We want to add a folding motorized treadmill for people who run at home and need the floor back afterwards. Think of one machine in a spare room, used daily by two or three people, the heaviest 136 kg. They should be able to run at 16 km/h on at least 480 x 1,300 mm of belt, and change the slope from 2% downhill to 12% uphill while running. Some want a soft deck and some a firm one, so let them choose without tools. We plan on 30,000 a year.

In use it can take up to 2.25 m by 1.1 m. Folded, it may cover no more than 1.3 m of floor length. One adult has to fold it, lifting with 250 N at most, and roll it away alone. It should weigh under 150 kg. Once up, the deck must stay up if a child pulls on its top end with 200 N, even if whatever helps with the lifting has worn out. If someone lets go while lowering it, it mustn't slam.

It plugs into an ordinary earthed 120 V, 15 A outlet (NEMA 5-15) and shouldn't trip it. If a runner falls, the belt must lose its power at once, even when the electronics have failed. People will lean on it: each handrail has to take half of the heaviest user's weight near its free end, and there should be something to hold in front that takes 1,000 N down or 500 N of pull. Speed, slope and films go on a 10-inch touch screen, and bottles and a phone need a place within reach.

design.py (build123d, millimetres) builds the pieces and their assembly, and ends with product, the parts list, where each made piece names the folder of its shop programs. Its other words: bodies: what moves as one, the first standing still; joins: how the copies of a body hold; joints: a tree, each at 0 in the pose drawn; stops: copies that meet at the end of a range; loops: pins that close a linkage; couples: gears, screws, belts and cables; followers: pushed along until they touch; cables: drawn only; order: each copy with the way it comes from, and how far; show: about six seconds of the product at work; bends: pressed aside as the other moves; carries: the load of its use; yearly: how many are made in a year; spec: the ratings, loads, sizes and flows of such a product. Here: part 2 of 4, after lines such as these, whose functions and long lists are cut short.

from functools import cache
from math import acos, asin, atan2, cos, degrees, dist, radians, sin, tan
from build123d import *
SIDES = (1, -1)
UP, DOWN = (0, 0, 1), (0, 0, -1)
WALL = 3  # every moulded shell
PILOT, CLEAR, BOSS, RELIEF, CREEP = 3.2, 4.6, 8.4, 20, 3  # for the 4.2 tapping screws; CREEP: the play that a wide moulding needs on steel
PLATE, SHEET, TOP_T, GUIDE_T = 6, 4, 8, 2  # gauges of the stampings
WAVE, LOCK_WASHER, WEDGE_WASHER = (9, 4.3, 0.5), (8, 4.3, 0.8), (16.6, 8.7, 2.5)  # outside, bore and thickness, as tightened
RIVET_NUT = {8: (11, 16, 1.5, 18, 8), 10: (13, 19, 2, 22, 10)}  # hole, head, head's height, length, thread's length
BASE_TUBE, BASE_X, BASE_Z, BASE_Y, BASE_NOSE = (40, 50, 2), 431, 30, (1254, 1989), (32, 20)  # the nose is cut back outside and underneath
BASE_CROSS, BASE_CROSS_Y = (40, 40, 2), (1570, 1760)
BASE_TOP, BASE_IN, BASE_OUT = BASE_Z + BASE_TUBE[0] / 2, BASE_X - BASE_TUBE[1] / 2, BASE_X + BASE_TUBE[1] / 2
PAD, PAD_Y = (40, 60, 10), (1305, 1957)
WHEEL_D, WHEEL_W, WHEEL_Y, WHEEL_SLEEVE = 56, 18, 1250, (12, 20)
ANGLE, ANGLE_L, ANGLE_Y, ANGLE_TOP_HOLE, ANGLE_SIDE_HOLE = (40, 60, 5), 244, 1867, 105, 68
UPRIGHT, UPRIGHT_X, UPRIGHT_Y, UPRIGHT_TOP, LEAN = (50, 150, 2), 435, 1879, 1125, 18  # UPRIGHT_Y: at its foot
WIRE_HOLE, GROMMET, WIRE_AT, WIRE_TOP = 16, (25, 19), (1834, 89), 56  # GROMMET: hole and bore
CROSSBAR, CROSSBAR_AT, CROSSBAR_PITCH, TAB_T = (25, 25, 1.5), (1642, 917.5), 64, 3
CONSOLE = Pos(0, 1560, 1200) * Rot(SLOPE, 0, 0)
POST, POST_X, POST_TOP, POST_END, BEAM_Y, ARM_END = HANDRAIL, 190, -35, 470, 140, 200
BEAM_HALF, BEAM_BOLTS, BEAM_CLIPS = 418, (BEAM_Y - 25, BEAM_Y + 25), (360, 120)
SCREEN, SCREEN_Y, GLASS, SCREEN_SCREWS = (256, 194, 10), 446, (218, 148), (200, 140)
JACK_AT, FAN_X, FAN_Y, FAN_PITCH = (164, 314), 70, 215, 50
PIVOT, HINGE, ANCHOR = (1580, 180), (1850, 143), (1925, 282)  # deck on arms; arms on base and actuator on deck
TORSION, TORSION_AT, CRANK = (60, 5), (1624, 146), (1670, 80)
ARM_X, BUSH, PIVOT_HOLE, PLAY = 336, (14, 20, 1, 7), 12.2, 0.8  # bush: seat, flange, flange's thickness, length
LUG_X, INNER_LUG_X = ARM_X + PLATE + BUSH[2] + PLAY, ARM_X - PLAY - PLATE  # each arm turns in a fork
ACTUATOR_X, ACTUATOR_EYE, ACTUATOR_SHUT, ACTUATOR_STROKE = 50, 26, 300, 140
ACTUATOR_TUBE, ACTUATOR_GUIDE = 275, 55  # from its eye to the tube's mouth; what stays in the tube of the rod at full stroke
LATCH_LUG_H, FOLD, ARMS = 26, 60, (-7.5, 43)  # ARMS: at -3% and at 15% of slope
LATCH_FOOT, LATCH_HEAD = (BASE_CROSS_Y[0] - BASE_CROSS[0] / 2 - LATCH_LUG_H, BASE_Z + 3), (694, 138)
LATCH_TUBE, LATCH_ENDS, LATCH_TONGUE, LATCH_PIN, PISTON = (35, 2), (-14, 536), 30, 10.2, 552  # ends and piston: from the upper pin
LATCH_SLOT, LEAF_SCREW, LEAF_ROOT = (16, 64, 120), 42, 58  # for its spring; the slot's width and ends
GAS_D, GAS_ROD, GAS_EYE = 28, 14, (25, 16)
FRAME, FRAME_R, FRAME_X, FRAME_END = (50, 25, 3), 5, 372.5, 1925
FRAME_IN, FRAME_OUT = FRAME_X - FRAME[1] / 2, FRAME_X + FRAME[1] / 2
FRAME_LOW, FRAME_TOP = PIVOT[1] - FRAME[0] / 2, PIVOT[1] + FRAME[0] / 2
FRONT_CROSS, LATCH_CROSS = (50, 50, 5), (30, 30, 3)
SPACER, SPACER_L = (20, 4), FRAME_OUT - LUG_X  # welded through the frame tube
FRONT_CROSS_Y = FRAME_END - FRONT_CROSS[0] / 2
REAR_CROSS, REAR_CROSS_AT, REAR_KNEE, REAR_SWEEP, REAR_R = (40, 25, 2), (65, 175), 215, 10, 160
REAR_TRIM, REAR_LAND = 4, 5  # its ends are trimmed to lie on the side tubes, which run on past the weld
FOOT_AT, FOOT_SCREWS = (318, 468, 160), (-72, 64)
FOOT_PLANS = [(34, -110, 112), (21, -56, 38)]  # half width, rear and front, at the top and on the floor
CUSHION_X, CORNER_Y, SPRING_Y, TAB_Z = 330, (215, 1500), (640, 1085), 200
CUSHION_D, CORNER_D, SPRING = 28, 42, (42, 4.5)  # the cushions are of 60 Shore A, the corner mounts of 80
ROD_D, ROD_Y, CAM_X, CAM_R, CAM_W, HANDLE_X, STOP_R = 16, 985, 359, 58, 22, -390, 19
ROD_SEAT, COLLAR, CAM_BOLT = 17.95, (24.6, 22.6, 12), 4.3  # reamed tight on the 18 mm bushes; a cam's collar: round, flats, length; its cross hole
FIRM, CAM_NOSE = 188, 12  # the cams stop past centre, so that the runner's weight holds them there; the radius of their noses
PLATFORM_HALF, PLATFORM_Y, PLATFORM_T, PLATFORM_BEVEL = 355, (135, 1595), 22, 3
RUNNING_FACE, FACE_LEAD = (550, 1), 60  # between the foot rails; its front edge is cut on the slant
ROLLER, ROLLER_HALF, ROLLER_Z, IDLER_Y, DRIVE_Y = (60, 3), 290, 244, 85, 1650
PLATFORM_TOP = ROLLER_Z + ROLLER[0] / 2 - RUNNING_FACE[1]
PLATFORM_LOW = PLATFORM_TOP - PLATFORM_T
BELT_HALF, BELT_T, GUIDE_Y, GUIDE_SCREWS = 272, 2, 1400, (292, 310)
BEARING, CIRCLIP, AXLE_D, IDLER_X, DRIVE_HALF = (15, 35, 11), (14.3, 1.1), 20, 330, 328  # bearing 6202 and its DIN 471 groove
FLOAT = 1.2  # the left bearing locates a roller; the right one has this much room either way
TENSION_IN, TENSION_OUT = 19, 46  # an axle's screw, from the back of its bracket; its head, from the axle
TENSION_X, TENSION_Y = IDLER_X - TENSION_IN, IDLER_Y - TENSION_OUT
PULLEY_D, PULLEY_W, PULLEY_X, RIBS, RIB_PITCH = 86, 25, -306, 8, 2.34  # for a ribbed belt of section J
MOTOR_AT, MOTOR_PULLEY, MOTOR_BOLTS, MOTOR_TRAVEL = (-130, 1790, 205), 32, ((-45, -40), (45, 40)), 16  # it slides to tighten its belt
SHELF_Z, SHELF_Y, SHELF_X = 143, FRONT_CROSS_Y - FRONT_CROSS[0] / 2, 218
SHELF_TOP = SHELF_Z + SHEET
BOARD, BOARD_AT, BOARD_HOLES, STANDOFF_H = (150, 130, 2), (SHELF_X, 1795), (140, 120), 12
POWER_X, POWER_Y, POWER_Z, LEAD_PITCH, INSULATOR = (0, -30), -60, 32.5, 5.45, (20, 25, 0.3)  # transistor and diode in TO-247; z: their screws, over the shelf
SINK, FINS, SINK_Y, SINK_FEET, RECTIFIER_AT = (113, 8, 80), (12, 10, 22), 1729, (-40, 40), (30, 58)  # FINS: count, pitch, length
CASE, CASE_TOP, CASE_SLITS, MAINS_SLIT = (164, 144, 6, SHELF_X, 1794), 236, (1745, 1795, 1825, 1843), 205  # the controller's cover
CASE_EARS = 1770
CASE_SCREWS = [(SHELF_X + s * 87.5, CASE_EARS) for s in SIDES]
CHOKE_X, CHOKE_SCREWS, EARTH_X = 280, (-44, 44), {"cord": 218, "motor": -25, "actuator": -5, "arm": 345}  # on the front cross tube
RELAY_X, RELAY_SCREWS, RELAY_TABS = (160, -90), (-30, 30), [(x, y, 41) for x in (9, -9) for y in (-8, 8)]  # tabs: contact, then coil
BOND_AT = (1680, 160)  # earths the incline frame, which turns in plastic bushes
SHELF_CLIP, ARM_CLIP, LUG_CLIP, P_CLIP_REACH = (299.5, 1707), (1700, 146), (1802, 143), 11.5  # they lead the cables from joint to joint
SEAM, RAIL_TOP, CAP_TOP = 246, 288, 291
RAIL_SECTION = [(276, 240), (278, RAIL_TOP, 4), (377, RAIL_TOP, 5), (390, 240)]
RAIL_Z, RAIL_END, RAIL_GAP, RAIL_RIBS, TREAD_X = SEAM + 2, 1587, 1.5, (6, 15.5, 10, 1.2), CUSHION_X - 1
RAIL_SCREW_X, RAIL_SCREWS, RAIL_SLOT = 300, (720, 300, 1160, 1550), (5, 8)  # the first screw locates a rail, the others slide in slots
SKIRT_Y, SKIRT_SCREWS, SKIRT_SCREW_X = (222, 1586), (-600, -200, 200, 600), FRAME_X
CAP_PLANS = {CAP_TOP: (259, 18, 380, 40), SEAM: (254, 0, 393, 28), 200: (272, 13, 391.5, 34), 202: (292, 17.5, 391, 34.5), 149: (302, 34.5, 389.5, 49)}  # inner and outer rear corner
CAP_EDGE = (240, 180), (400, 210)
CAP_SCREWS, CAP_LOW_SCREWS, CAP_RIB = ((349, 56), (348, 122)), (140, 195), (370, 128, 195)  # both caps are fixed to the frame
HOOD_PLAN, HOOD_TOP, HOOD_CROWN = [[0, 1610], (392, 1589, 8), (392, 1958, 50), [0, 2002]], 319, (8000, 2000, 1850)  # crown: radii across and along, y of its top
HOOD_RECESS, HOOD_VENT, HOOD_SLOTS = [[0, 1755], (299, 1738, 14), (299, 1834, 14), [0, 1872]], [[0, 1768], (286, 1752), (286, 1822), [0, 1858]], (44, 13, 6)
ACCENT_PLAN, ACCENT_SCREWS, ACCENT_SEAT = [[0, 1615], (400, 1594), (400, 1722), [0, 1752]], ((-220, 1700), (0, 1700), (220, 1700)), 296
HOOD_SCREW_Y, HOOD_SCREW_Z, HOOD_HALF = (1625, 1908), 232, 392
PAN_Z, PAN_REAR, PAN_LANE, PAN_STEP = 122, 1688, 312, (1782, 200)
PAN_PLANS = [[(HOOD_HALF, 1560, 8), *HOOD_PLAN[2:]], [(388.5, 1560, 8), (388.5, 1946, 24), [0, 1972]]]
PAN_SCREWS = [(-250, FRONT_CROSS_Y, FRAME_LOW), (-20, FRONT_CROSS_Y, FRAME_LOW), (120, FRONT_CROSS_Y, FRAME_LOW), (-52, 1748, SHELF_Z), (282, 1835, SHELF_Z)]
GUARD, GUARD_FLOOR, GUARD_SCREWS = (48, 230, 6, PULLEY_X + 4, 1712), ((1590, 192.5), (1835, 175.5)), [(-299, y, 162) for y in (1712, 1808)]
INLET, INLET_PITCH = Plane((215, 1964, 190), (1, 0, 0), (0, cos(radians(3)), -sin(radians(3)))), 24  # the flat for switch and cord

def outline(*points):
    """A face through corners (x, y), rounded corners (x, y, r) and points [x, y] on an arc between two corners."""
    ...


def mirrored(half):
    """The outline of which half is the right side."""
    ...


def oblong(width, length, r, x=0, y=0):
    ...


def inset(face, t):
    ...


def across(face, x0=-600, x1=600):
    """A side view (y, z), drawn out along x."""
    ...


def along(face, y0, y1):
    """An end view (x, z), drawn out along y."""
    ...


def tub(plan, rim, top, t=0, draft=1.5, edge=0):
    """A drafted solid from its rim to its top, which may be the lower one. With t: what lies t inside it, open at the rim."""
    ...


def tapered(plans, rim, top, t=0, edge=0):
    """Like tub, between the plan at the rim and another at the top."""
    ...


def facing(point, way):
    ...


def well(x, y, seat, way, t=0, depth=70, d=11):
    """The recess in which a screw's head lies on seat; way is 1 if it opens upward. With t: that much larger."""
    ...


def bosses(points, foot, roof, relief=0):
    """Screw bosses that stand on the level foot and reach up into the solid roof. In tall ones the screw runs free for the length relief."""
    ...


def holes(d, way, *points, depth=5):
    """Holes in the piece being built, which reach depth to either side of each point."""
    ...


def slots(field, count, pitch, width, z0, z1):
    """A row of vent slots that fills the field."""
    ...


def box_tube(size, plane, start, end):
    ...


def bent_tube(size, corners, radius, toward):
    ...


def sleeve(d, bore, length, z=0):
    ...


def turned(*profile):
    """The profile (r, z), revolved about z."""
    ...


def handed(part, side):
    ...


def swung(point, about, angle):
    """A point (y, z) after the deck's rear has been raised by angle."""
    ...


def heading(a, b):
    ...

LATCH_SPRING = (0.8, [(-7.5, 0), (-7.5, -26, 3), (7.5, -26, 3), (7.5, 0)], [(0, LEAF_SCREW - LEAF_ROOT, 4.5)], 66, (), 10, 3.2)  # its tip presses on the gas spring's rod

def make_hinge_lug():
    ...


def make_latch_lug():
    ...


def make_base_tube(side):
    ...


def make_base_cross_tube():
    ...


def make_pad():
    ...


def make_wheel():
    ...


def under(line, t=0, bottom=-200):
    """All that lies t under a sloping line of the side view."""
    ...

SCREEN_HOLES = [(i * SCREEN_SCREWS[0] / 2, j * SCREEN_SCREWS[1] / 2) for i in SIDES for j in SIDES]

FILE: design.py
# ---------------------------------------------------------------- incline frame and deck frame

def make_torsion_tube():
    return sleeve(TORSION[0], TORSION[0] - 2 * TORSION[1], 2 * ARM_X, -ARM_X)

def make_latch_tube():
    """Hangs round the gas spring. When the deck is up, its spring swings it behind the cylinder's end. A foot pushes it back until its tongue meets the cylinder, which then slides in."""
    (d, wall), (start, end), (width, a, b) = LATCH_TUBE, LATCH_ENDS, LATCH_SLOT
    with BuildPart() as tube:
        add(sleeve(d, d - 2 * wall, end + LATCH_TONGUE - start, start))
        with Locations((0, 0, end)):
            Box(d, d, LATCH_TONGUE, align=(Align.CENTER, Align.MAX, Align.MIN), mode=Mode.SUBTRACT)
        with BuildSketch(Plane.XZ):
            with Locations((0, (a + b) / 2)):
                SlotCenterToCenter(b - a, width, rotation=90)
        extrude(amount=-d, mode=Mode.SUBTRACT)
        holes(LATCH_PIN, (1, 0, 0), (0, 0, 0), depth=d)
        holes(4, (0, 1, 0), (0, d / 2, LEAF_SCREW))
    return tube.part


def make_frame_spacer():
    return sleeve(SPACER[0], PIVOT_HOLE, SPACER_L)


REAR_PATH = [(s * x, (x - REAR_KNEE) * tan(radians(REAR_SWEEP)), 0) for s, x in ((-1, FRAME_IN + REAR_TRIM), (-1, REAR_KNEE), (1, REAR_KNEE), (1, FRAME_IN + REAR_TRIM))]
REAR_INSIDE = (sin(radians(REAR_SWEEP)), cos(radians(REAR_SWEEP)), 0)
FRAME_START = REAR_CROSS_AT[0] - REAR_CROSS[0] / 2 / cos(radians(REAR_SWEEP)) + (FRAME_X - REAR_KNEE) * tan(radians(REAR_SWEEP)) - REAR_LAND
SKIRT_MID = sum(SKIRT_Y) / 2


def make_frame_tube(side):
    h, w, _ = FRAME
    with BuildPart() as tube:
        add(box_tube((*FRAME, FRAME_R), Plane.ZX, FRAME_START - 10, FRAME_END))
        split(bisect_by=Plane((0, FRAME_START, 0), z_dir=(-side * sin(radians(REAR_SWEEP)), cos(radians(REAR_SWEEP)), 0)))
        holes(SPACER[0], (1, 0, 0), (0, PIVOT[0], 0), depth=w)
        holes(4, UP, *[(side * (SKIRT_SCREW_X - FRAME_X), SKIRT_MID + y, h / 2) for y in SKIRT_SCREWS], *[(0, y, -h / 2) for y in CAP_LOW_SCREWS])
        holes(ROD_SEAT, (1, 0, 0), (-side * w / 2, ROD_Y, 0))
        if side < 0:  # the cushion rod comes out to its handle
            holes(ROD_SEAT, (1, 0, 0), (-w / 2, ROD_Y, 0))
            holes(4, (1, 0, 0), (-w / 2, ROD_Y + STOP_R, 0))
    return tube.part


def make_rear_cross_tube():
    with BuildPart() as tube:
        add(bent_tube(REAR_CROSS, REAR_PATH, REAR_R, REAR_INSIDE))
        for s in SIDES:
            split(bisect_by=Plane((s * FRAME_IN, 0, 0), z_dir=(-s, 0, 0)))
        holes(4, UP, (100, 0, -REAR_CROSS[1] / 2))  # vents the welded tube
    return tube.part


def make_front_cross_tube():
    with BuildPart() as tube:
        add(box_tube(FRONT_CROSS, Plane.YZ, -FRAME_IN, FRAME_IN))
        holes(4, UP, *[(x, 0, -FRONT_CROSS[1] / 2) for x, y, z in PAN_SCREWS if y == FRONT_CROSS_Y], depth=8)
        holes(4, UP, *[(x, 0, FRONT_CROSS[1] / 2) for x in (*EARTH_X.values(), *[CHOKE_X + x for x in CHOKE_SCREWS], *[x + e for x in RELAY_X for e in RELAY_SCREWS])], depth=8)
    return tube.part


def make_latch_cross_tube():
    with BuildPart() as tube:
        add(box_tube(LATCH_CROSS, Plane.YZ, -FRAME_IN, FRAME_IN))
        holes(4, UP, (100, 0, -LATCH_CROSS[1] / 2))  # vents the welded tube
    return tube.part


@cache
def rear_foot_body(t=0):
    with BuildPart() as body:
        add(tapered([mirrored([(half, y0, 8), (half, y1, 8)]) for half, y0, y1 in FOOT_PLANS], 0, -FOOT_AT[2], t, edge=7))
        add([well(0, y, -WALL, -1, t, depth=150, d=12) for y in FOOT_SCREWS], mode=Mode.SUBTRACT)
    return body.part


def make_rear_foot():
    with BuildPart() as foot:
        add(rear_foot_body())
        add(rear_foot_body(WALL), mode=Mode.SUBTRACT)
        holes(CLEAR, UP, *[(0, y, 0) for y in FOOT_SCREWS])
    return foot.part


# ---------------------------------------------------------------- platform and cushioning

CUSHIONS = [(s * CUSHION_X, y) for y in CORNER_Y + SPRING_Y for s in SIDES]
STOP_X, STOP_PITCH = CAM_X - 17, 40
STOP_RIBS = 3.6, (CAM_R - CAM_NOSE) * sin(radians(FIRM - 180))  # x and y from the stop's middle; y is where the cam comes to rest
STOP_H = PLATFORM_LOW - PIVOT[1] - CAM_R - 0.5  # the cams turn freely under an empty platform
RAIL_HOLES = [(s * RAIL_SCREW_X, y) for y in RAIL_SCREWS for s in SIDES]
GUIDE_HOLES = [(s * x, GUIDE_Y) for s in SIDES for x in GUIDE_SCREWS]
STOP_HOLES = [(s * STOP_X, ROD_Y + e * STOP_PITCH / 2) for s in SIDES for e in SIDES]
PLATFORM_HOLES, PLATFORM_SLOTS = {9: CUSHIONS, 5: RAIL_HOLES[:2], 3: GUIDE_HOLES + STOP_HOLES}, RAIL_HOLES[2:]


def make_platform():
    front, b = PLATFORM_Y[1], PLATFORM_BEVEL
    with BuildPart() as platform:
        with BuildSketch():
            add(mirrored([(PLATFORM_HALF, y, 6) for y in PLATFORM_Y]))
            for d, points in PLATFORM_HOLES.items():
                with Locations(*points):
                    Circle(d / 2, mode=Mode.SUBTRACT)
            with Locations(*PLATFORM_SLOTS):
                SlotCenterToCenter(RAIL_SLOT[1], RAIL_SLOT[0], rotation=90, mode=Mode.SUBTRACT)
        extrude(amount=PLATFORM_T)
        add(across(outline((front - b, PLATFORM_T), (front, PLATFORM_T - b), (front, PLATFORM_T))), mode=Mode.SUBTRACT)  # where the belt runs on
    return platform.part


RUNNING_Y = PLATFORM_Y[0], PLATFORM_Y[1] - PLATFORM_BEVEL - 1


def make_running_face():
    """A sheet of phenolic laminate, on which the belt slides in a film of silicone."""
    (width, t), (rear, front) = RUNNING_FACE, RUNNING_Y
    lead = t / 2 * tan(radians(FACE_LEAD))
    return across(outline((rear, -t / 2), (front + lead, -t / 2), (front - lead, t / 2), (rear, t / 2)), -width / 2, width / 2)


def make_cushion(d):
    h, r = PLATFORM_LOW - TAB_Z, d / 2
    return turned((5, 0), (r, 0), (r - 1.5, h, 1), (4.2, h))


def make_cushion_spring():
    return sleeve(SPRING[0], SPRING[0] - 2 * SPRING[1], PLATFORM_LOW - TAB_Z)  # the room that its coils fill


ROD_X = (HANDLE_X - 17, FRAME_X)

CAM_BOLT_X, HANDLE_PIN_X = CAM_X - CAM_W - COLLAR[2] / 2, HANDLE_X - 8


def make_cushion_rod():
    with BuildPart() as rod:
        with BuildSketch(Plane.YZ.offset(ROD_X[0])):
            Circle(ROD_D / 2)
        extrude(amount=ROD_X[1] - ROD_X[0])
        holes(CAM_BOLT, (0, 1, 0), *[(s * CAM_BOLT_X, 0, 0) for s in SIDES], depth=ROD_D)
        holes(4, (0, 1, 0), (HANDLE_PIN_X, 0, 0), depth=ROD_D)
    return rod.part


def hub(z0, z1):
    return turned((ROD_D / 2 + 0.3, z0), (ROD_D / 2 + 3, z0), (ROD_D / 2 + 3.3, z1), (ROD_D / 2 + 0.1, z1))

@cache
def cam_body(t=0):
    return tub(mirrored([[0, -18], (17.5, 4), (CAM_NOSE, CAM_R - CAM_NOSE), [0, CAM_R]]), 0, CAM_W, t, draft=1)


def make_cushion_cam():
    (d, flats, length), bore = COLLAR, ROD_D / 2 + 0.1
    end = CAM_W + length
    collar = Rot(0, 0, 90) * turned((bore, CAM_W), (d / 2, CAM_W), (d / 2 - 0.2, end), (bore + 0.15, end))
    with BuildPart() as cam:
        add(cam_body())
        add(cam_body(WALL), mode=Mode.SUBTRACT)
        add(hub(0, CAM_W - 1))
        add(along(mirrored([(0.9, 1), (1.2, CAM_W - 1)]), ROD_D / 2 + 2, CAM_R - 2))
        holes(ROD_D + 0.2, UP, (0, 0, CAM_W))
        add(collar & along(mirrored([(flats / 2, CAM_W), (flats / 2 - 0.12, end)]), -d, d))
        holes(CAM_BOLT, (1, 0, 0), (0, 0, CAM_X - CAM_BOLT_X), depth=d)
    return cam.part


@cache
def cam_stop_body(t=0):
    with BuildPart() as body:
        add(tub(oblong(26, STOP_PITCH + 28, 6), 0, STOP_H, t, edge=4))
        add([well(0, s * STOP_PITCH / 2, WALL, 1, t, d=9) for s in SIDES], mode=Mode.SUBTRACT)
    return body.part


def make_cam_stop():
    (x, y), rib = STOP_RIBS, mirrored([(1.2, 0), (1.4, STOP_H - 1)])
    with BuildPart() as stop:
        add(cam_stop_body())
        add(cam_stop_body(WALL), mode=Mode.SUBTRACT)
        for s in SIDES:  # the ribs that carry the cam, whichever way round the stop is fitted
            add(Pos(0, s * y) * across(rib, -12, 12) & cam_stop_body(1))
            add(Pos(s * x, 0) * along(rib, -STOP_PITCH / 2, STOP_PITCH / 2) & cam_stop_body(1))
        holes(CLEAR, UP, *[(0, s * STOP_PITCH / 2, 0) for s in SIDES])
    return stop.part


@cache
def handle_body(t=0):
    return tub(mirrored([(10, -48, 8), (STOP_R + 9, 0, 30), (10, 48, 8)]), 0, 21, t, edge=5)


def make_cushion_handle():
    lip = 90 - degrees(asin(4 / STOP_R))  # the screw's head meets one end of this lip or the other
    with BuildPart() as handle:
        add(handle_body())
        add(handle_body(WALL), mode=Mode.SUBTRACT)
        add(hub(0, 20))
        add(turned((STOP_R - 1.2, 0), (STOP_R + 1.2, 0), (STOP_R + 1.5, 20), (STOP_R - 1.5, 20)))
        with BuildSketch(Plane.XZ.rotated((0, 0, 90 - lip))):
            add(outline((STOP_R - 1.1, -4), (STOP_R + 1.1, -4), (STOP_R + 1.2, 0), (STOP_R - 1.2, 0)))
        revolve(axis=Axis.Z, revolution_arc=2 * lip + 180 - FIRM)
        holes(4, (1, 0, 0), (0, 0, HANDLE_X - HANDLE_PIN_X), depth=35)
    return handle.part


# ---------------------------------------------------------------- rollers

ROLLER_BORE, ROLLER_BORE_L = 55, BEARING[2] + 2
HOUSING_FLANGE, HOUSING_SEATS = 4, (ROLLER_BORE / 2 + 0.045, BEARING[1] / 2 - 0.04)  # radii in the tube and round the bearing
PULLEY_BORE = ROLLER[0] / 2 - 0.045
AXLES = {"idler": (-IDLER_X - 6, -ROLLER_HALF, ROLLER_HALF, IDLER_X + 6), "drive": (-FRAME_IN - 6, -DRIVE_HALF, DRIVE_HALF, FRAME_IN + 6)}  # ends of axle and tube


def make_roller_tube(kind):
    _, x0, x1, _ = AXLES[kind]
    r = ROLLER[0] / 2
    half = lambda end, way: [(r, end), (ROLLER_BORE / 2, end), (ROLLER_BORE / 2, end + way * ROLLER_BORE_L), (r - ROLLER[1], end + way * ROLLER_BORE_L)]
    return turned(*half(x0, 1), *half(x1, -1)[::-1])


def make_axle(kind):
    x0, a, b, x1 = AXLES[kind]
    r = BEARING[0] / 2
    groove = [(r, -CIRCLIP[1]), (CIRCLIP[0] / 2, -CIRCLIP[1]), (CIRCLIP[0] / 2, 0), (r, 0)]
    journal = lambda play: [*[(x, z - play) for x, z in ((r - 0.2, -5), (r, -4), *groove)], (r, BEARING[2] + play), (AXLE_D / 2, BEARING[2] + play)]
    half = lambda end, seat, way, play: [(0, end), (r - 0.7, end), (r - 0.2, end + way * 0.5), *[(x, seat + way * z) for x, z in journal(play)]]
    with BuildPart() as axle:
        add(turned(*half(x0, a, 1, 0), *half(x1, b, -1, FLOAT)[::-1]))
        holes(6, (0, 1, 0), *[(0, 0, s * (x1 - 6 - TENSION_IN)) for s in SIDES], depth=AXLE_D)
    return axle.part


def make_bearing_housing():
    (seat, bore), width = HOUSING_SEATS, BEARING[2]
    return turned((bore, -HOUSING_FLANGE), (bore + 3, -HOUSING_FLANGE), (bore + 3.2, width - 3), (seat - 3.2, width - 3), (seat - 3, -HOUSING_FLANGE), (ROLLER[0] / 2 - 0.1, -HOUSING_FLANGE),
                  (ROLLER[0] / 2, 0), (seat, 0), (seat, width - 1), (seat - 1, width), (bore + 3, width), (bore + 2.8, width + 3), (bore - 2.5, width + 3), (bore - 2.5, width), (bore, width))


def make_pulley():
    r, bore, half = PULLEY_D / 2, PULLEY_BORE, PULLEY_W / 2
    grooves = [(r - depth, (k - (RIBS - 1) / 2) * RIB_PITCH + z) for k in range(RIBS) for depth, z in ((0, -0.9), (1.8, -0.25), (1.8, 0.25), (0, 0.9))]
    face = [(r, half), (r - 3.7, half), (r - 4, 1.5), (bore + 3.5, 1.5), (bore + 3.2, half), (bore + 0.6, half), (bore, half - 2)]
    return turned(*grooves, *face, *[(x, -z) for x, z in reversed(face)])


# ---------------------------------------------------------------- deck covers

def cap_edge(x, gap=0):
    """The slanting joint between a rear cap and its foot rail."""
    (x0, y0), (x1, y1) = CAP_EDGE
    return x, y0 + (x - x0) * (y1 - y0) / (x1 - x0) + gap


@cache
def foot_rail_body(t=0):
    return along(inset(outline(*RAIL_SECTION), t), 170, RAIL_END + 10)


def below_rail():
    return along(outline((200, 200), (460, 200), (460, RAIL_Z), (362, RAIL_Z), (358, PLATFORM_TOP), (200, PLATFORM_TOP)), 100, 1700)


def rail_span():
    return tub(outline(cap_edge(260, RAIL_GAP), cap_edge(400, RAIL_GAP), (400, RAIL_END), (260, RAIL_END)), RAIL_Z - 1, CAP_TOP, draft=1)


def tread_ribs(z, margin=0):
    count, pitch, width, height = RAIL_RIBS
    start, end = 70 + margin, RAIL_END - 30 - margin
    with BuildPart() as ribs:
        with BuildSketch(Plane.XY.offset(z)):
            with Locations((TREAD_X, 900)):
                with GridLocations(pitch, 0, count, 1):
                    Rectangle(width - 2 * margin, 1400)
            add(outline(cap_edge(260, start), cap_edge(400, start), (400, end), (260, end)), mode=Mode.INTERSECT)
        extrude(amount=height)
    return ribs.part


def make_foot_rail(side):
    with BuildPart() as rail:
        add(foot_rail_body())
        add(foot_rail_body(WALL), mode=Mode.SUBTRACT)
        add(tread_ribs(RAIL_TOP))
        add(tread_ribs(RAIL_TOP - WALL, 1.2), mode=Mode.SUBTRACT)  # cored from below, so that the tread shrinks like the sides
        for s in SIDES:  # webs that carry the tread, each under a groove
            add(along(Pos(TREAD_X + s * RAIL_RIBS[1], 0) * mirrored([(WALL / 2 - 0.1, PLATFORM_TOP), (WALL / 2 + 0.1, RAIL_TOP - 1)]), 170, RAIL_END + 10))
        add(bosses([(RAIL_SCREW_X, y) for y in RAIL_SCREWS], PLATFORM_TOP, foot_rail_body(1)))
        add(below_rail(), mode=Mode.SUBTRACT)
        add(rail_span(), mode=Mode.INTERSECT)
    return handed(rail.part, side)


SKIRT_H = RAIL_Z - 0.5 - FRAME_TOP  # it leans inward, so that the foot rail can sink past it
SKIRT = [(-20, 0), (0.3, 0), (0.3, -2), (2.8, -2), (2.8, 2.5), (-4, SKIRT_H), (-6.5, SKIRT_H), (0.3, 2.5), (-20, 2.5)]  # from the frame tube's outer top edge


def make_frame_cover():
    with BuildPart() as cover:
        add(along(outline(*SKIRT), SKIRT_Y[0] - SKIRT_MID, SKIRT_Y[1] - SKIRT_MID))
        holes(5, UP, *[(SKIRT_SCREW_X - FRAME_OUT, y, 0) for y in SKIRT_SCREWS])
    return cover.part


def cap_plan(z):
    x0, y0, x1, y1 = CAP_PLANS[z]
    return outline((x0, y0, 5), (x1, y1, 32), (x1, 260), (x0, 260))


@cache
def upper_cap_body(t=0):
    return tapered([cap_plan(SEAM), cap_plan(CAP_TOP)], SEAM, CAP_TOP, t, edge=2.5)


@cache
def lower_cap_body(t=0):
    _, seam, step, neck, low = CAP_PLANS
    with BuildPart() as body:
        add(tapered([cap_plan(seam), cap_plan(step)], seam, step, t))
        add(tapered([cap_plan(neck), cap_plan(low)], neck + t, low, t, edge=2.5))
        add([well(FRAME_X, y, FRAME_LOW - WALL, -1, t) for y in CAP_LOW_SCREWS], mode=Mode.SUBTRACT)
        add([well(x, y, SEAM - WALL, -1, t, depth=110) for x, y in CAP_SCREWS], mode=Mode.SUBTRACT)
    return body.part


def cap_notches(way):
    """Open to the rim of the upper (1) or lower (-1) cap: for the belt and the frame, and the half of the hole to the idler screw."""
    reach = RAIL_TOP - 4 if way > 0 else FRAME_LOW + 3
    return [across(outline((34, SEAM - way), (270, SEAM - way), (269, reach), (40, reach, 20 if way > 0 else 4)), 240, 296 if way > 0 else 310),
            Solid.make_cylinder(6, 35, Plane((TENSION_X, 0, SEAM), z_dir=(0, 1, 0)))]


def cap_span(way):
    return tub(outline((240, -20), (400, -20), cap_edge(400), cap_edge(240)), SEAM - way, SEAM + 110 * way, draft=1)


def make_upper_cap(side):
    x, y0, y1 = CAP_RIB
    top = CAP_TOP - 1
    with BuildPart() as cap:
        add(upper_cap_body())
        add(upper_cap_body(WALL), mode=Mode.SUBTRACT)
        add(cap_notches(1), mode=Mode.SUBTRACT)
        add(bosses(CAP_SCREWS, SEAM, upper_cap_body(1), RELIEF))
        add(cap_span(1), mode=Mode.INTERSECT)
        add(Pos(x, 0) * along(mirrored([(0.8, FRAME_TOP), (1.6, top)]), y0, y1) & across(outline((y0 + 3, FRAME_TOP), (y1 - 3, FRAME_TOP), (y1, top), (y0, top))))  # stands on the frame
    return handed(cap.part, side)


def make_lower_cap(side):
    with BuildPart() as cap:
        add(lower_cap_body())
        add(lower_cap_body(WALL), mode=Mode.SUBTRACT)
        add(cap_notches(-1), mode=Mode.SUBTRACT)
        add(cap_span(-1), mode=Mode.INTERSECT)
        holes(CLEAR, UP, *[(FRAME_X, y, FRAME_LOW) for y in CAP_LOW_SCREWS], *[(*p, SEAM) for p in CAP_SCREWS])
    return handed(cap.part, side)


def hood_crown(t):
    """All that lies t under the hood's top, which is arched both ways."""
    wide, long, y = HOOD_CROWN
    arch, fall = Axis((0, 0, HOOD_TOP - wide), (0, 1, 0)), long * (1 - cos(asin(300 / long)))
    side_view = outline((y - 300, 200), (y + 300, 200), (y + 300, HOOD_TOP - fall - t), [y, HOOD_TOP - t], (y - 300, HOOD_TOP - fall - t))
    return Solid.revolve((Plane.YZ * side_view).rotate(arch, -4), 8, arch)


@cache
def hood_skin(t):
    with BuildPart() as skin:
        add(tub(mirrored(HOOD_PLAN), SEAM, HOOD_TOP + 8, t, draft=3))
        add(hood_crown(t), mode=Mode.INTERSECT)
        fillet(skin.faces().sort_by(Axis.Z)[-1].edges(), 4 - t)
    return skin.part


@cache
def hood_body(t=0):
    with BuildPart() as body:
        add(hood_skin(t))
        add(tub(mirrored(HOOD_RECESS), HOOD_TOP + 2, 292, -t, draft=15) - hood_crown(12 + t), mode=Mode.SUBTRACT)
        add([well(x, y, ACCENT_SEAT + WALL, 1, t, d=13) for x, y in ACCENT_SCREWS], mode=Mode.SUBTRACT)
    return body.part


def hood_notch():
    return along(mirrored([(372, SEAM - 5), (370, PLATFORM_TOP + 8)]), 1570, 1625)


def side_pins(d, x0, x1, side):
    """The holes of the hood screws."""
    return [Solid.make_cylinder(d / 2, x1 - x0, Plane((side * x0, y, HOOD_SCREW_Z), z_dir=(side, 0, 0))) for y in HOOD_SCREW_Y]


def make_hood():
    x = HOOD_HALF - WALL
    tab = outline((x - 3.8, SEAM - 24), (x - 0.6, SEAM - 24), (x - 0.1, SEAM), (x + 1, SEAM), (x - 2.6, SEAM + 70), (x - 4.8, SEAM + 70))
    with BuildPart() as hood:
        add(hood_body())
        add(hood_body(WALL), mode=Mode.SUBTRACT)
        add(hood_notch(), mode=Mode.SUBTRACT)
        for s in SIDES:
            add([handed(along(tab, y - 12, y + 12) & across(outline((y - 9, 210), (y + 9, 210), (y + 11, 320), (y - 11, 320))) & hood_crown(2), s) for y in HOOD_SCREW_Y])
            add(side_pins(CLEAR, 380, 400, s), mode=Mode.SUBTRACT)
        add(slots(mirrored(HOOD_VENT), *HOOD_SLOTS, 290, HOOD_TOP), mode=Mode.SUBTRACT)
        holes(CLEAR, UP, *[(*p, ACCENT_SEAT) for p in ACCENT_SCREWS])
    return hood.part


def make_hood_accent():
    with BuildPart() as accent:
        add(hood_skin(-WALL))
        add(hood_skin(-0.3), mode=Mode.SUBTRACT)
        add(tub(mirrored(ACCENT_PLAN), SEAM - 1, HOOD_TOP + 8, draft=1), mode=Mode.INTERSECT)
        add(bosses(ACCENT_SCREWS, ACCENT_SEAT + WALL, hood_crown(-1.5)))
    return accent.part


@cache
def pan_body(t=0):
    with BuildPart() as body:
        add(tapered([mirrored(plan) for plan in PAN_PLANS], SEAM, PAN_Z, t, edge=5))
        add(INLET * tub(mirrored([(52 + t, -28 - t, 4), (60 + t, 172, 4)]), -t, 50, draft=-3), mode=Mode.SUBTRACT)
        add([well(x, y, z - WALL, -1, t) for x, y, z in PAN_SCREWS + GUARD_SCREWS], mode=Mode.SUBTRACT)
    return body.part


def inlet_cores():
    """The cut-outs for switch and cord."""
    cut = INLET.offset(-WALL - 1)
    return [Solid.extrude(cut * face, (0, 90, 0)) for face in (oblong(30.2, 22.2, 0.3, -INLET_PITCH), Pos(INLET_PITCH, 0) * Face(Wire.make_circle(7.95)))]


def pan_lanes():
    """Cut away on both sides for the frame tubes and the incline arms."""
    y, z = PAN_STEP
    lane = across(outline((1500, 100), (y + 4, 100), (y, z), (SKIRT_Y[1] + 2, z), (SKIRT_Y[1] + 1, SEAM), (1500, SEAM)), PAN_LANE, 500)
    return [handed(lane, s) for s in SIDES]


def make_belly_pan():
    with BuildPart() as pan:
        add(pan_body())
        add(pan_body(WALL), mode=Mode.SUBTRACT)
        add(pan_lanes(), mode=Mode.SUBTRACT)
        add(across(outline((1500, 100), (PAN_REAR, 100), (PAN_REAR, SEAM + 1), (1500, SEAM + 1)), -PAN_LANE, PAN_LANE), mode=Mode.SUBTRACT)
        for x0, x1 in ((-286, ACTUATOR_X - 24), (ACTUATOR_X + 24, PAN_LANE - 6)):  # the rear wall
            wall = across(outline((PAN_REAR + 1, PAN_Z + 1), (PAN_REAR + 4.4, PAN_Z + 1), (PAN_REAR + 3.4, 226), (PAN_REAR + 2, 226)), x0, x1)
            add(wall & along(outline((x0, PAN_Z), (x1, PAN_Z), (x1 - 1.5, 230), (x0 + 1.5, 230)), 1600, 1800))
        with BuildSketch(Plane.XY.offset(PAN_Z - 1)):  # ways for the arms and the actuator
            with Locations(*[(s * (PAN_LANE + FRAME_IN) / 2, 1800) for s in SIDES]):
                Rectangle(FRAME_IN - PAN_LANE, 200)
            with Locations((ACTUATOR_X, PAN_REAR)):
                Rectangle(44, 160)
        extrude(amount=WALL + 2, mode=Mode.SUBTRACT)
        add([slots(oblong(150, 44, 3, x, y), 15, 10, 4, PAN_Z - 1, PAN_Z + WALL + 1) for x, y in ((-170, 1760), (-170, 1820), (195, 1790), (SHELF_X, 1720))], mode=Mode.SUBTRACT)
        holes(CLEAR, UP, *PAN_SCREWS, *GUARD_SCREWS)
        add([*inlet_cores(), *[pin for s in SIDES for pin in side_pins(CLEAR, 380, 400, s)]], mode=Mode.SUBTRACT)
    return pan.part


@cache
def guard_body(t=0):
    return tub(oblong(*GUARD), ROLLER_Z, 170, t) - under(GUARD_FLOOR, -t)


def guard_notches():
    """Open to the rim: for the drive roller, and beside the flywheel."""
    flywheel = across(outline((1686, 170), (1840, 170), (1840, 250), (1684, 250))) & along(outline((-288, 170), (-270, 170), (-270, 250), (-289.5, 250)), 1680, 1840)
    return [Solid.make_cylinder(ROLLER[0] / 2 + 3, GUARD[0] + 20, Plane((GUARD[3] - GUARD[0] / 2 - 10, DRIVE_Y, ROLLER_Z), z_dir=(1, 0, 0))), flywheel]


def make_belt_guard():
    with BuildPart() as guard:  # a trough under the pulleys and the motor belt
        add(guard_body())
        add(guard_body(WALL), mode=Mode.SUBTRACT)
        add(guard_notches(), mode=Mode.SUBTRACT)
        add(bosses([p[:2] for p in GUARD_SCREWS], GUARD_SCREWS[0][2], under(GUARD_FLOOR, -1)))
    return guard.part


@cache
def case_body(t=0):
    return tub(oblong(*CASE), SHELF_TOP, CASE_TOP, t, edge=5)


def case_notches():
    """Open to the rim: for the heat sink, and slits for cables and air, too narrow for a finger. The roof is shut against drips."""
    slit = lambda middle, half, top: Pos(middle, 0) * mirrored([(half + 1, SHELF_TOP - 1), (half, top)])
    rear, front = CASE[4] - CASE[1] / 2, CASE[4] + CASE[1] / 2
    sides = [across(slit(y, 3, 216), x - 7, x + 7) for y in CASE_SLITS for x in (SHELF_X - CASE[0] / 2, SHELF_X + CASE[0] / 2)]
    return [*sides, along(slit(MAINS_SLIT, 3, 220), front - 7, front + 7), along(slit(SHELF_X, SINK[0] / 2 + 1, SHELF_TOP + SINK[2] + 2), rear - 7, rear + 7)]


def make_controller_cover():
    with BuildPart() as cover:
        add(case_body())
        add(tub(oblong(CASE[0] + 22, 14, 4, SHELF_X, CASE_EARS), SHELF_TOP, SHELF_TOP + WALL, draft=0))
        add(case_body(WALL), mode=Mode.SUBTRACT)
        add(case_notches(), mode=Mode.SUBTRACT)
        holes(CLEAR, UP, *[(*p, SHELF_TOP) for p in CASE_SCREWS])
    return cover.part


def make_controller():
    with BuildPart() as board:
        with BuildSketch():
            Rectangle(*BOARD[:2])
            with GridLocations(*BOARD_HOLES, 2, 2):
                Circle(1.6, mode=Mode.SUBTRACT)
            with Locations(*[(x, POWER_Y) for x in POWER_X]), GridLocations(LEAD_PITCH, 0, 3, 1):
                Circle(0.75, mode=Mode.SUBTRACT)
        extrude(amount=BOARD[2])
    return board.part


FIN = [(-1.5, 0), (-1, FINS[2]), (1, FINS[2]), (1.5, 0)]
SINK_SECTION = [(SINK[0] / 2, 0), (-SINK[0] / 2, 0), *[((k - (FINS[0] - 1) / 2) * FINS[1] + x, -SINK[1] - y) for k in range(FINS[0]) for x, y in FIN]]
SINK_HOLES, SINK_THREAD = [*[(x, POWER_Z, 3) for x in POWER_X], (*RECTIFIER_AT, 4)], 9


def make_heat_sink():
    tapped = turned((0, 0), (2, 0), (2, SINK_THREAD), (1.65, SINK_THREAD), (1.65, SINK_THREAD + 2), (0, SINK_THREAD + 3))
    with BuildPart() as sink:
        with BuildSketch():
            add(outline(*SINK_SECTION))
        extrude(amount=SINK[2])
        for x, z, d in SINK_HOLES:
            holes(d, (0, 1, 0), (x, 0, z), depth=SINK[1] + 1)
        with Locations(*[(x, -SINK[1] / 2) for x in SINK_FEET]):
            add(tapped, mode=Mode.SUBTRACT)
    return sink.part

# ---------------------------------------------------------------- bought parts

def hexagon(flats, height, z=0):
    with BuildPart() as prism:
        with BuildSketch(Plane.XY.offset(z)):
            RegularPolygon(flats / 2, 6, major_radius=False)
        extrude(amount=height)
    return prism.part


@cache
def make_button_screw(d, length):
    head, high = 1.75 * d, 0.55 * d
    with BuildPart() as screw:
        add(turned((0, -length), (d / 2, -length), (d / 2, 0), (head / 2, 0), (head / 2, 0.15 * high), [0.38 * head, 0.68 * high], (0.22 * head, high), (0, high)))
        add(hexagon(round(0.64 * d), high, 0.4 * high), mode=Mode.SUBTRACT)
    return screw.part

@cache
def make_pan_screw(d, length, point=0):
    head, high = {3: (5.6, 2.4), 4: (8, 3.1), 4.2: (8, 3.5)}[d]
    with BuildPart() as screw:
        add(turned((0, -length), (0.4 if point else d / 2 - 0.3, -length), (d / 2, (point or 0.3) - length), (d / 2, 0), (head / 2, 0), (head / 2, high, high / 2), (0, high)))
        with Locations((0, 0, high)):
            Box(head / 2, 0.8, high, mode=Mode.SUBTRACT)
            Box(0.8, head / 2, high, mode=Mode.SUBTRACT)
    return screw.part


def make_tapping_screw(length):
    return make_pan_screw(4.2, length, 3.4)


@cache
def make_sprung_screw(length):
    """M4 with a captive spring washer, which follows the plastic under it as that creeps."""
    with BuildPart() as screw:
        add(Pos(0, 0, WAVE[2]) * make_pan_screw(4, length))
        add(sleeve(*WAVE))
    return screw.part


FLATS = {4: 7, 8: 13, 10: 16}


@cache
def make_hexagon_bolt(d, length):
    with BuildPart() as bolt:
        add(hexagon(FLATS[d], {8: 5.3, 10: 6.4}[d]))
        Cylinder(d / 2, length, align=(Align.CENTER, Align.CENTER, Align.MAX))
    return bolt.part


@cache
def make_lock_nut(d):
    high, collar = {4: (3.2, 1.8), 8: (6.8, 2.4), 10: (8.4, 3)}[d]
    with BuildPart() as nut:
        add(hexagon(FLATS[d], high))
        add(sleeve(0.9 * FLATS[d], d, collar, high))
        Hole(d / 2)
    return nut.part


def make_rivet_nut(d):
    hole, head, high, length, thread = RIVET_NUT[d]
    end, r = high - length, hole / 2 - 0.05
    return turned((d / 2, end), (r, end), (r, 0), (head / 2, 0), (head / 2, high), (d / 2 + 0.5, high), (d / 2 + 0.5, end + thread), (d / 2, end + thread))


def make_bush(seat, flange, t, length):
    bore = seat / 2 - 0.95
    return turned((bore, t), (flange / 2, t), (flange / 2, 0), (seat / 2, 0), (seat / 2, t - length), (bore, t - length))


SHOULDER = {10: (16, 7, 8, 1.25, 13), 12: (18, 8, 10, 1.5, 16)}  # head, its height, thread, pitch, thread's length


@cache
def make_shoulder_screw(d, length):
    head, high, m, _, threaded = SHOULDER[d]
    with BuildPart() as screw:
        add(turned((0, -length - threaded), (m / 2, -length - threaded), (m / 2, -length), (d / 2, -length), (d / 2, 0), (head / 2, 0), (head / 2, high, 1), (0, high)))
        add(hexagon(d / 2, high, 0.4 * high), mode=Mode.SUBTRACT)
    return screw.part


def make_circlip():
    with BuildPart() as ring:  # without its lugs
        with BuildSketch():
            Circle(CIRCLIP[0] / 2 + 2.2)
            Circle(CIRCLIP[0] / 2, mode=Mode.SUBTRACT)
            Rectangle(3.3, CIRCLIP[0], align=(Align.CENTER, Align.MAX), mode=Mode.SUBTRACT)
        extrude(amount=1)
    return ring.part


def band(a, ra, b, rb, t, width):
    """A closed belt round two wheels at a and b (y, z), drawn out along x."""
    way, wrap = radians(heading(a, b)), acos((ra - rb) / dist(a, b))
    on = lambda centre, r, angle: (centre[0] + r * cos(way + angle), centre[1] + r * sin(way + angle))
    loop = lambda e: outline(on(a, ra + e, wrap), list(on(a, ra + e, radians(180))), on(a, ra + e, -wrap), on(b, rb + e, -wrap), list(on(b, rb + e, 0)), on(b, rb + e, wrap))
    with BuildPart() as belt:
        with BuildSketch(Plane.YZ):
            add(loop(t))
            add(loop(0), mode=Mode.SUBTRACT)
        extrude(amount=width / 2, both=True)
    return belt.part


def make_walking_belt():
    return band((IDLER_Y, ROLLER_Z), ROLLER[0] / 2, (DRIVE_Y, ROLLER_Z), ROLLER[0] / 2, BELT_T, 2 * BELT_HALF)


def make_motor_belt():
    return band((DRIVE_Y, ROLLER_Z), PULLEY_D / 2, MOTOR_AT[1:], MOTOR_PULLEY / 2, 2.5, RIBS * RIB_PITCH)  # drawn without its ribs


def make_motor():
    foot = SHELF_TOP - MOTOR_AT[2]
    with BuildPart() as motor:  # drawn without its fan and vents
        add(Rot(0, 90, 0) * turned((8.6, -115), (52, -115, 6), (52, 120, 6), (0, 120), (0, 100), (8.6, 100)))
        with Locations((0, 0, foot + 6)):
            Box(120, 104, 12)
        holes(8, UP, *[(x, y, foot) for x, y in MOTOR_BOLTS], depth=13)
    return motor.part


def make_motor_rotor():
    x, r = PULLEY_X - MOTOR_AT[0], MOTOR_PULLEY / 2
    return turned((0, x - 13), (r, x - 13), (r, x + 20), (70, x + 20, 2), (70, x + 50, 2), (50, x + 50), (48, x + 32), (8.5, x + 32), (8.5, 98), (0, 98))  # pulley, flywheel and shaft


def eye(d, width, pin, neck):
    """A flat eye at the origin with its pin along x; the neck runs up z."""
    with BuildPart() as lug:
        with BuildSketch(Plane.YZ):
            Circle(d / 2)
            Rectangle(0.9 * d, neck, align=(Align.CENTER, Align.MIN))
            Circle(pin / 2, mode=Mode.SUBTRACT)
        extrude(amount=width / 2, both=True)
    return lug.part


ACTUATOR_ROD = ACTUATOR_SHUT + ACTUATOR_STROKE + ACTUATOR_GUIDE - ACTUATOR_TUBE  # from its eye; drawn in, it reaches into the gearbox


def make_actuator():
    with BuildPart() as housing:
        add(eye(26, ACTUATOR_EYE, 10.2, 66))
        with BuildSketch(Plane.XY.offset(65)):
            with Locations((23, 0)):
                SlotCenterToCenter(46, 50)
        extrude(amount=35)
        add(sleeve(38, 25.3, ACTUATOR_TUBE - 100, 100))
        holes(25.3, UP, (0, 0, 100), depth=101 + ACTUATOR_ROD - ACTUATOR_SHUT)
        with Locations((46, 0, 100)):
            Cylinder(22, 80, align=(Align.CENTER, Align.CENTER, Align.MIN))
    return housing.part


def make_actuator_rod():
    with BuildPart() as rod:
        add(eye(25, ACTUATOR_EYE, 10.2, 27))
        with Locations((0, 0, 26)):
            Cylinder(12.5, ACTUATOR_ROD - 26, align=(Align.CENTER, Align.CENTER, Align.MIN))
    return rod.part


GUIDE = dist(LATCH_FOOT, swung(LATCH_HEAD, HINGE, FOLD)) - PISTON  # from the cylinder's eye to where its piston stops


def make_latch_cylinder():
    with BuildPart() as cylinder:
        add(eye(*GAS_EYE, LATCH_PIN, 27))
        add(turned((0, 26), (GAS_D / 2, 26, 3), (GAS_D / 2, GUIDE + 12), (GAS_ROD / 2 + 0.1, GUIDE + 12), (GAS_ROD / 2 + 0.1, GUIDE), (12, GUIDE), (12, 40), (0, 40)))
    return cylinder.part


def make_latch_rod():
    with BuildPart() as rod:
        add(eye(*GAS_EYE, LATCH_PIN, 27))
        add(turned((0, 26), (GAS_ROD / 2, 26), (GAS_ROD / 2, PISTON), (11.9, PISTON), (11.9, PISTON + 10), (0, PISTON + 10)))
    return rod.part


def make_screen():
    with BuildPart() as screen:
        add(tub(oblong(*SCREEN[:2], 12), 0, SCREEN[2] + 1, draft=0, edge=1))
        with Locations((0, 0, SCREEN[2] + 1)):
            Box(GLASS[0] + 2.4, GLASS[1] + 2.4, 3, mode=Mode.SUBTRACT)
        holes(7, UP, (0, GLASS[1] / 2 + 11, SCREEN[2] + 1), depth=1)  # camera
        holes(4, UP, *[(x, y, 0) for x, y in SCREEN_HOLES], depth=7)
    return screen.part


def make_block(length, width, height):
    with BuildPart() as block:
        Box(length, width, height, align=(Align.CENTER, Align.CENTER, Align.MIN))
    return block.part


def make_jack():
    return turned((1.8, -12), (1.8, 2), (3, 2), (3, -WALL), (5, -WALL), (5, -18), (0, -18), (0, -12))  # for a 3.5 mm plug


def make_grommet():
    r, bore, wall = GROMMET[0] / 2, GROMMET[1] / 2, UPRIGHT[2]
    return turned((bore, 2), (r + 3, 2, 1), (r + 3, 0), (r, 0), (r, -wall), (r + 1, -wall), (r - 1, -wall - 3), (bore, -wall - 3))


def make_tube_plug():
    side, _, wall = POST
    with BuildPart() as plug:  # without its ribs
        add(tub(oblong(side, side, 2 * wall), 0, 4, draft=0, edge=1.5))
        add(box_tube((side - 2 * wall, side - 2 * wall, 1.6, wall), Plane.XY, -13, 0))
    return plug.part


def make_fan():
    with BuildPart() as fan:
        with BuildSketch():
            RectangleRounded(60, 60, 4)
            Circle(28.5, mode=Mode.SUBTRACT)
            with GridLocations(FAN_PITCH, FAN_PITCH, 2, 2):
                Circle(1.7, mode=Mode.SUBTRACT)
        extrude(amount=25)
        with Locations((0, 0, 23.5)):
            Box(58, 4, 3)
            Box(4, 58, 3)
        with Locations((0, 0, 14)):
            Cylinder(2, 20)
    return fan.part


def make_fan_rotor():
    with BuildPart() as rotor:
        add(turned((0, 2), (14, 2), (14, 21.8), (2.05, 21.8), (2.05, 3.9), (0, 3.9)))
        with PolarLocations(20, 7):
            with Locations((0, 0, 12)):
                Box(14, 16, 1, rotation=(50, 0, 0))
    return rotor.part


def make_rectifier():
    with BuildPart() as rectifier:
        add(make_block(28.6, 28.6, 11))
        Hole(2.6)
        with Locations((0, 0, 16)), GridLocations(18, 18, 2, 2):
            Box(6.3, 0.8, 12)
    return rectifier.part


def make_power_part():
    """TO-247, lying on its tab; its leads are cranked to reach the board."""
    out, end = BOARD_AT[1] + POWER_Y - SINK_Y - INSULATOR[2], POWER_Z - STANDOFF_H + SHEET + 2
    lead = outline((14, 2.4), (17.3, 2.4), (20.3, out - 0.3), (end, out - 0.3), (end, out + 0.3), (20, out + 0.3), (17, 3), (14, 3))
    with BuildPart() as part:
        add(Pos(0, 4.5) * make_block(15.9, 20, 5))
        Hole(1.8)
        add([across(lead, k * LEAD_PITCH - 0.6, k * LEAD_PITCH + 0.6) for k in (-1, 0, 1)])
    return part.part


def make_insulator():
    with BuildPart() as pad:
        add(Pos(0, 4.5) * make_block(*INSULATOR))
        Hole(1.6)
    return pad.part


def make_relay():
    with BuildPart() as relay:
        add([make_block(68, 34, 2), make_block(50, 34, 36)])
        with Locations(*RELAY_TABS):
            Box(6.3, 0.8, 12)
        holes(4.5, UP, *[(x, 0, 0) for x in RELAY_SCREWS])
    return relay.part


def make_choke():
    with BuildPart() as choke:  # foot, core and coil
        add([make_block(100, 28, 1.6), make_block(76, 28, 66), Pos(0, 0, 15) * make_block(50, 52, 38)])
        holes(4.5, UP, *[(x, 0, 0) for x in CHOKE_SCREWS])
    return choke.part


def make_switch():
    with BuildPart() as switch:
        add(make_block(32, 25, 2.2))
        add(Pos(0, 0, -17) * make_block(30, 22, 17))
        add(along(outline((-13, 2), (13, 2), (13, 6), (0, 3.5), (-13, 3)), -9.5, 9.5))
        with Locations(*[(x, y, -21) for x in (0, 10) for y in (-5.5, 5.5)]):
            Box(0.8, 6.3, 9)
    return switch.part


def make_switch_boot():
    with BuildPart() as boot:
        add(Pos(0, 0, -33) * make_block(32, 24, 25))
        add(Pos(0, 0, -32) * make_block(29.3, 21.3, 25), mode=Mode.SUBTRACT)  # it stretches over the switch
        holes(9, (0, 1, 0), (5, -12, -26))
    return boot.part


def make_p_clip():
    with BuildPart() as clip:
        add(Pos(3.5, 0) * make_block(16, 10, 2.4))
        with Locations((P_CLIP_REACH, 0, 6.2)):
            Cylinder(6.2, 10, rotation=(90, 0, 0))
            Cylinder(5, 10, rotation=(90, 0, 0), mode=Mode.SUBTRACT)
        holes(4.4, UP, (0, 0, 0))
    return clip.part


def make_cord_bush():
    return turned((4.6, 8), (9.4, 8, 2), (9.4, 0), (7.9, 0), (7.9, -WALL - 0.2), (8.4, -WALL - 0.2), (7, -12), (4.6, -12))


def make_plug():
    with BuildPart() as plug:  # NEMA 5-15P
        add(tapered([oblong(26, 27, 6), oblong(14, 14, 6)], 0, 46))
        with Locations(*[(s * 6.35, 5, -8.7) for s in SIDES]):
            Box(1.5, 6.35, 17.5)
        with Locations((0, -6.9, -10.3)):
            Cylinder(2.4, 20.6)
    return plug.part


def make_earth_terminal():
    with BuildPart() as terminal:
        add(sleeve(8.5, 4.3, 0.8))
        add(Pos(7, 0, 0) * make_block(8, 4, 0.8))
        add(Pos(8, 0, 2.5) * Rot(0, 90, 0) * sleeve(5, 2.4, 10))
    return terminal.part


# ---------------------------------------------------------------- assembly

def side_view(x, point, turn=0):
    """The place of a stamping that lies in the side view, from x toward the right."""
    return Pos(x, *point) * Plane.YZ.location * Rot(0, 0, turn)


def pair(x, t):
    """Where the right and the left one of two plates begin, t thick, that stand x from the middle."""
    return x, -x - t


def outward(side, x, y, z):
    return facing((side * x, y, z), (side, 0, 0))


def toward(x, a, b):
    return Pos(x, *a) * Rot(heading(a, b) - 90, 0, 0)


def below(x, y, z):
    return Pos(x, y, z) * Rot(180, 0, 0)


def turn(side):
    return Rot(0, 0, 90 - 90 * side)


TAB_SCREWS = [swung((CROSSBAR_AT[0], CROSSBAR_AT[1] + e * CROSSBAR_PITCH / 2), CROSSBAR_AT, -LEAN) for e in SIDES]
ROLLER_ENDS = [(x, y, way) for kind, y in (("idler", IDLER_Y), ("drive", DRIVE_Y)) for x, way in zip(AXLES[kind][1:3], SIDES)]
FORK, LATCH_FORKS = ACTUATOR_EYE / 2 + 0.75, ((LATCH_FOOT, 90, GAS_EYE[1] / 2 + 0.75, 30), (LATCH_HEAD, 180, LATCH_TUBE[0] / 2 + 1.25, 50))  # pin, lugs' turn, half gap, shoulder
HINGE_PIN, PIVOT_PIN, ACTUATOR_PIN = 20, 50, 40  # shoulders, on which the nuts tighten without pinching the joints
PIN_ENDS = ((INNER_LUG_X, HINGE), (FRAME_OUT - PIVOT_PIN, PIVOT))
LATCH_TUBE_AT = toward(0, LATCH_HEAD, LATCH_FOOT) * Rot(-degrees((LATCH_TUBE[0] / 2 - LATCH_TUBE[1] - GAS_D / 2) / LATCH_ENDS[1]), 0, 0)  # it lies on the cylinder
LEAF_AT = LATCH_TUBE_AT * Pos(0, LATCH_TUBE[0] / 2 + LATCH_SPRING[0], 0)
CAM_FLAT = COLLAR[1] / 2 - 0.04  # at the cross hole, by the draft
BOARD_Z, PLUG_AT = SHELF_Z + STANDOFF_H, (60, 2008, 13.5)
ON_SINK = [Plane((SHELF_X + x, SINK_Y, SHELF_TOP + z), (1, 0, 0), (0, 1, 0)).location for x, z, _ in SINK_HOLES]  # transistor, diode, rectifier
EARTHS = [*[Pos(x, FRONT_CROSS_Y, FRAME_TOP) * Rot(0, 0, -90) for x in EARTH_X.values()], side_view(ARM_X, BOND_AT) * Rot(180, 0, 0)]
P_CLIPS = [Pos(*SHELF_CLIP, SHELF_TOP), *[Plane((x, *p), DOWN, (-1, 0, 0)).location for x, p in ((ARM_X, ARM_CLIP), (INNER_LUG_X, LUG_CLIP))],
           *[CONSOLE * Plane((x, BEAM_Y, POST_TOP - POST[0]), (0, 1, 0), DOWN).location for x in BEAM_CLIPS]]

if __name__ == "__main__":
    m8 = lambda length: make_button_screw(8, length)
    nut = make_lock_nut
    assembly = Compound(children=[
        Pos(BASE_X, 0, BASE_Z) * make_base_tube(1),  # Right base tube-1
        Pos(-BASE_X, 0, BASE_Z) * make_base_tube(-1),  # Left base tube-1
        *[Pos(0, y, BASE_Z) * make_base_cross_tube() for y in BASE_CROSS_Y],  # Base cross tube
        *[side_view(x, HINGE) * make_hinge_lug() for x in pair(LUG_X, PLATE) + pair(INNER_LUG_X, PLATE)],  # Hinge lug
        *[side_view(x, p, a) * make_latch_lug() for p, a, gap, _ in LATCH_FORKS for x in pair(gap, PLATE)],  # Latch lug
        *[Pos(s * BASE_X, y, 0) * make_pad() for s in SIDES for y in PAD_Y],  # Pad
        *[outward(-s, -BASE_IN, WHEEL_Y, BASE_Z) * make_rivet_nut(8) for s in SIDES],  # Wheel rivet nut
        *[outward(-s, RIVET_NUT[8][2] - BASE_IN, WHEEL_Y, BASE_Z) * sleeve(WHEEL_SLEEVE[0], 8.2, WHEEL_SLEEVE[1]) for s in SIDES],  # Wheel sleeve
        *[outward(s, BASE_IN - RIVET_NUT[8][2] - WHEEL_SLEEVE[1] / 2, WHEEL_Y, BASE_Z) * make_wheel() for s in SIDES],  # Wheel
        *[outward(-s, RIVET_NUT[8][2] + WHEEL_SLEEVE[1] - BASE_IN, WHEEL_Y, BASE_Z) * sleeve(16, 8.4, 1.6) for s in SIDES],  # Wheel washer
        *[outward(-s, RIVET_NUT[8][2] + WHEEL_SLEEVE[1] + 1.6 - BASE_IN, WHEEL_Y, BASE_Z) * m8(40) for s in SIDES],  # Wheel screw
        *[Pos(s * BASE_X, ANGLE_Y + e * ANGLE_TOP_HOLE, BASE_TOP) * make_rivet_nut(10) for s in SIDES for e in SIDES],  # Base rivet nut
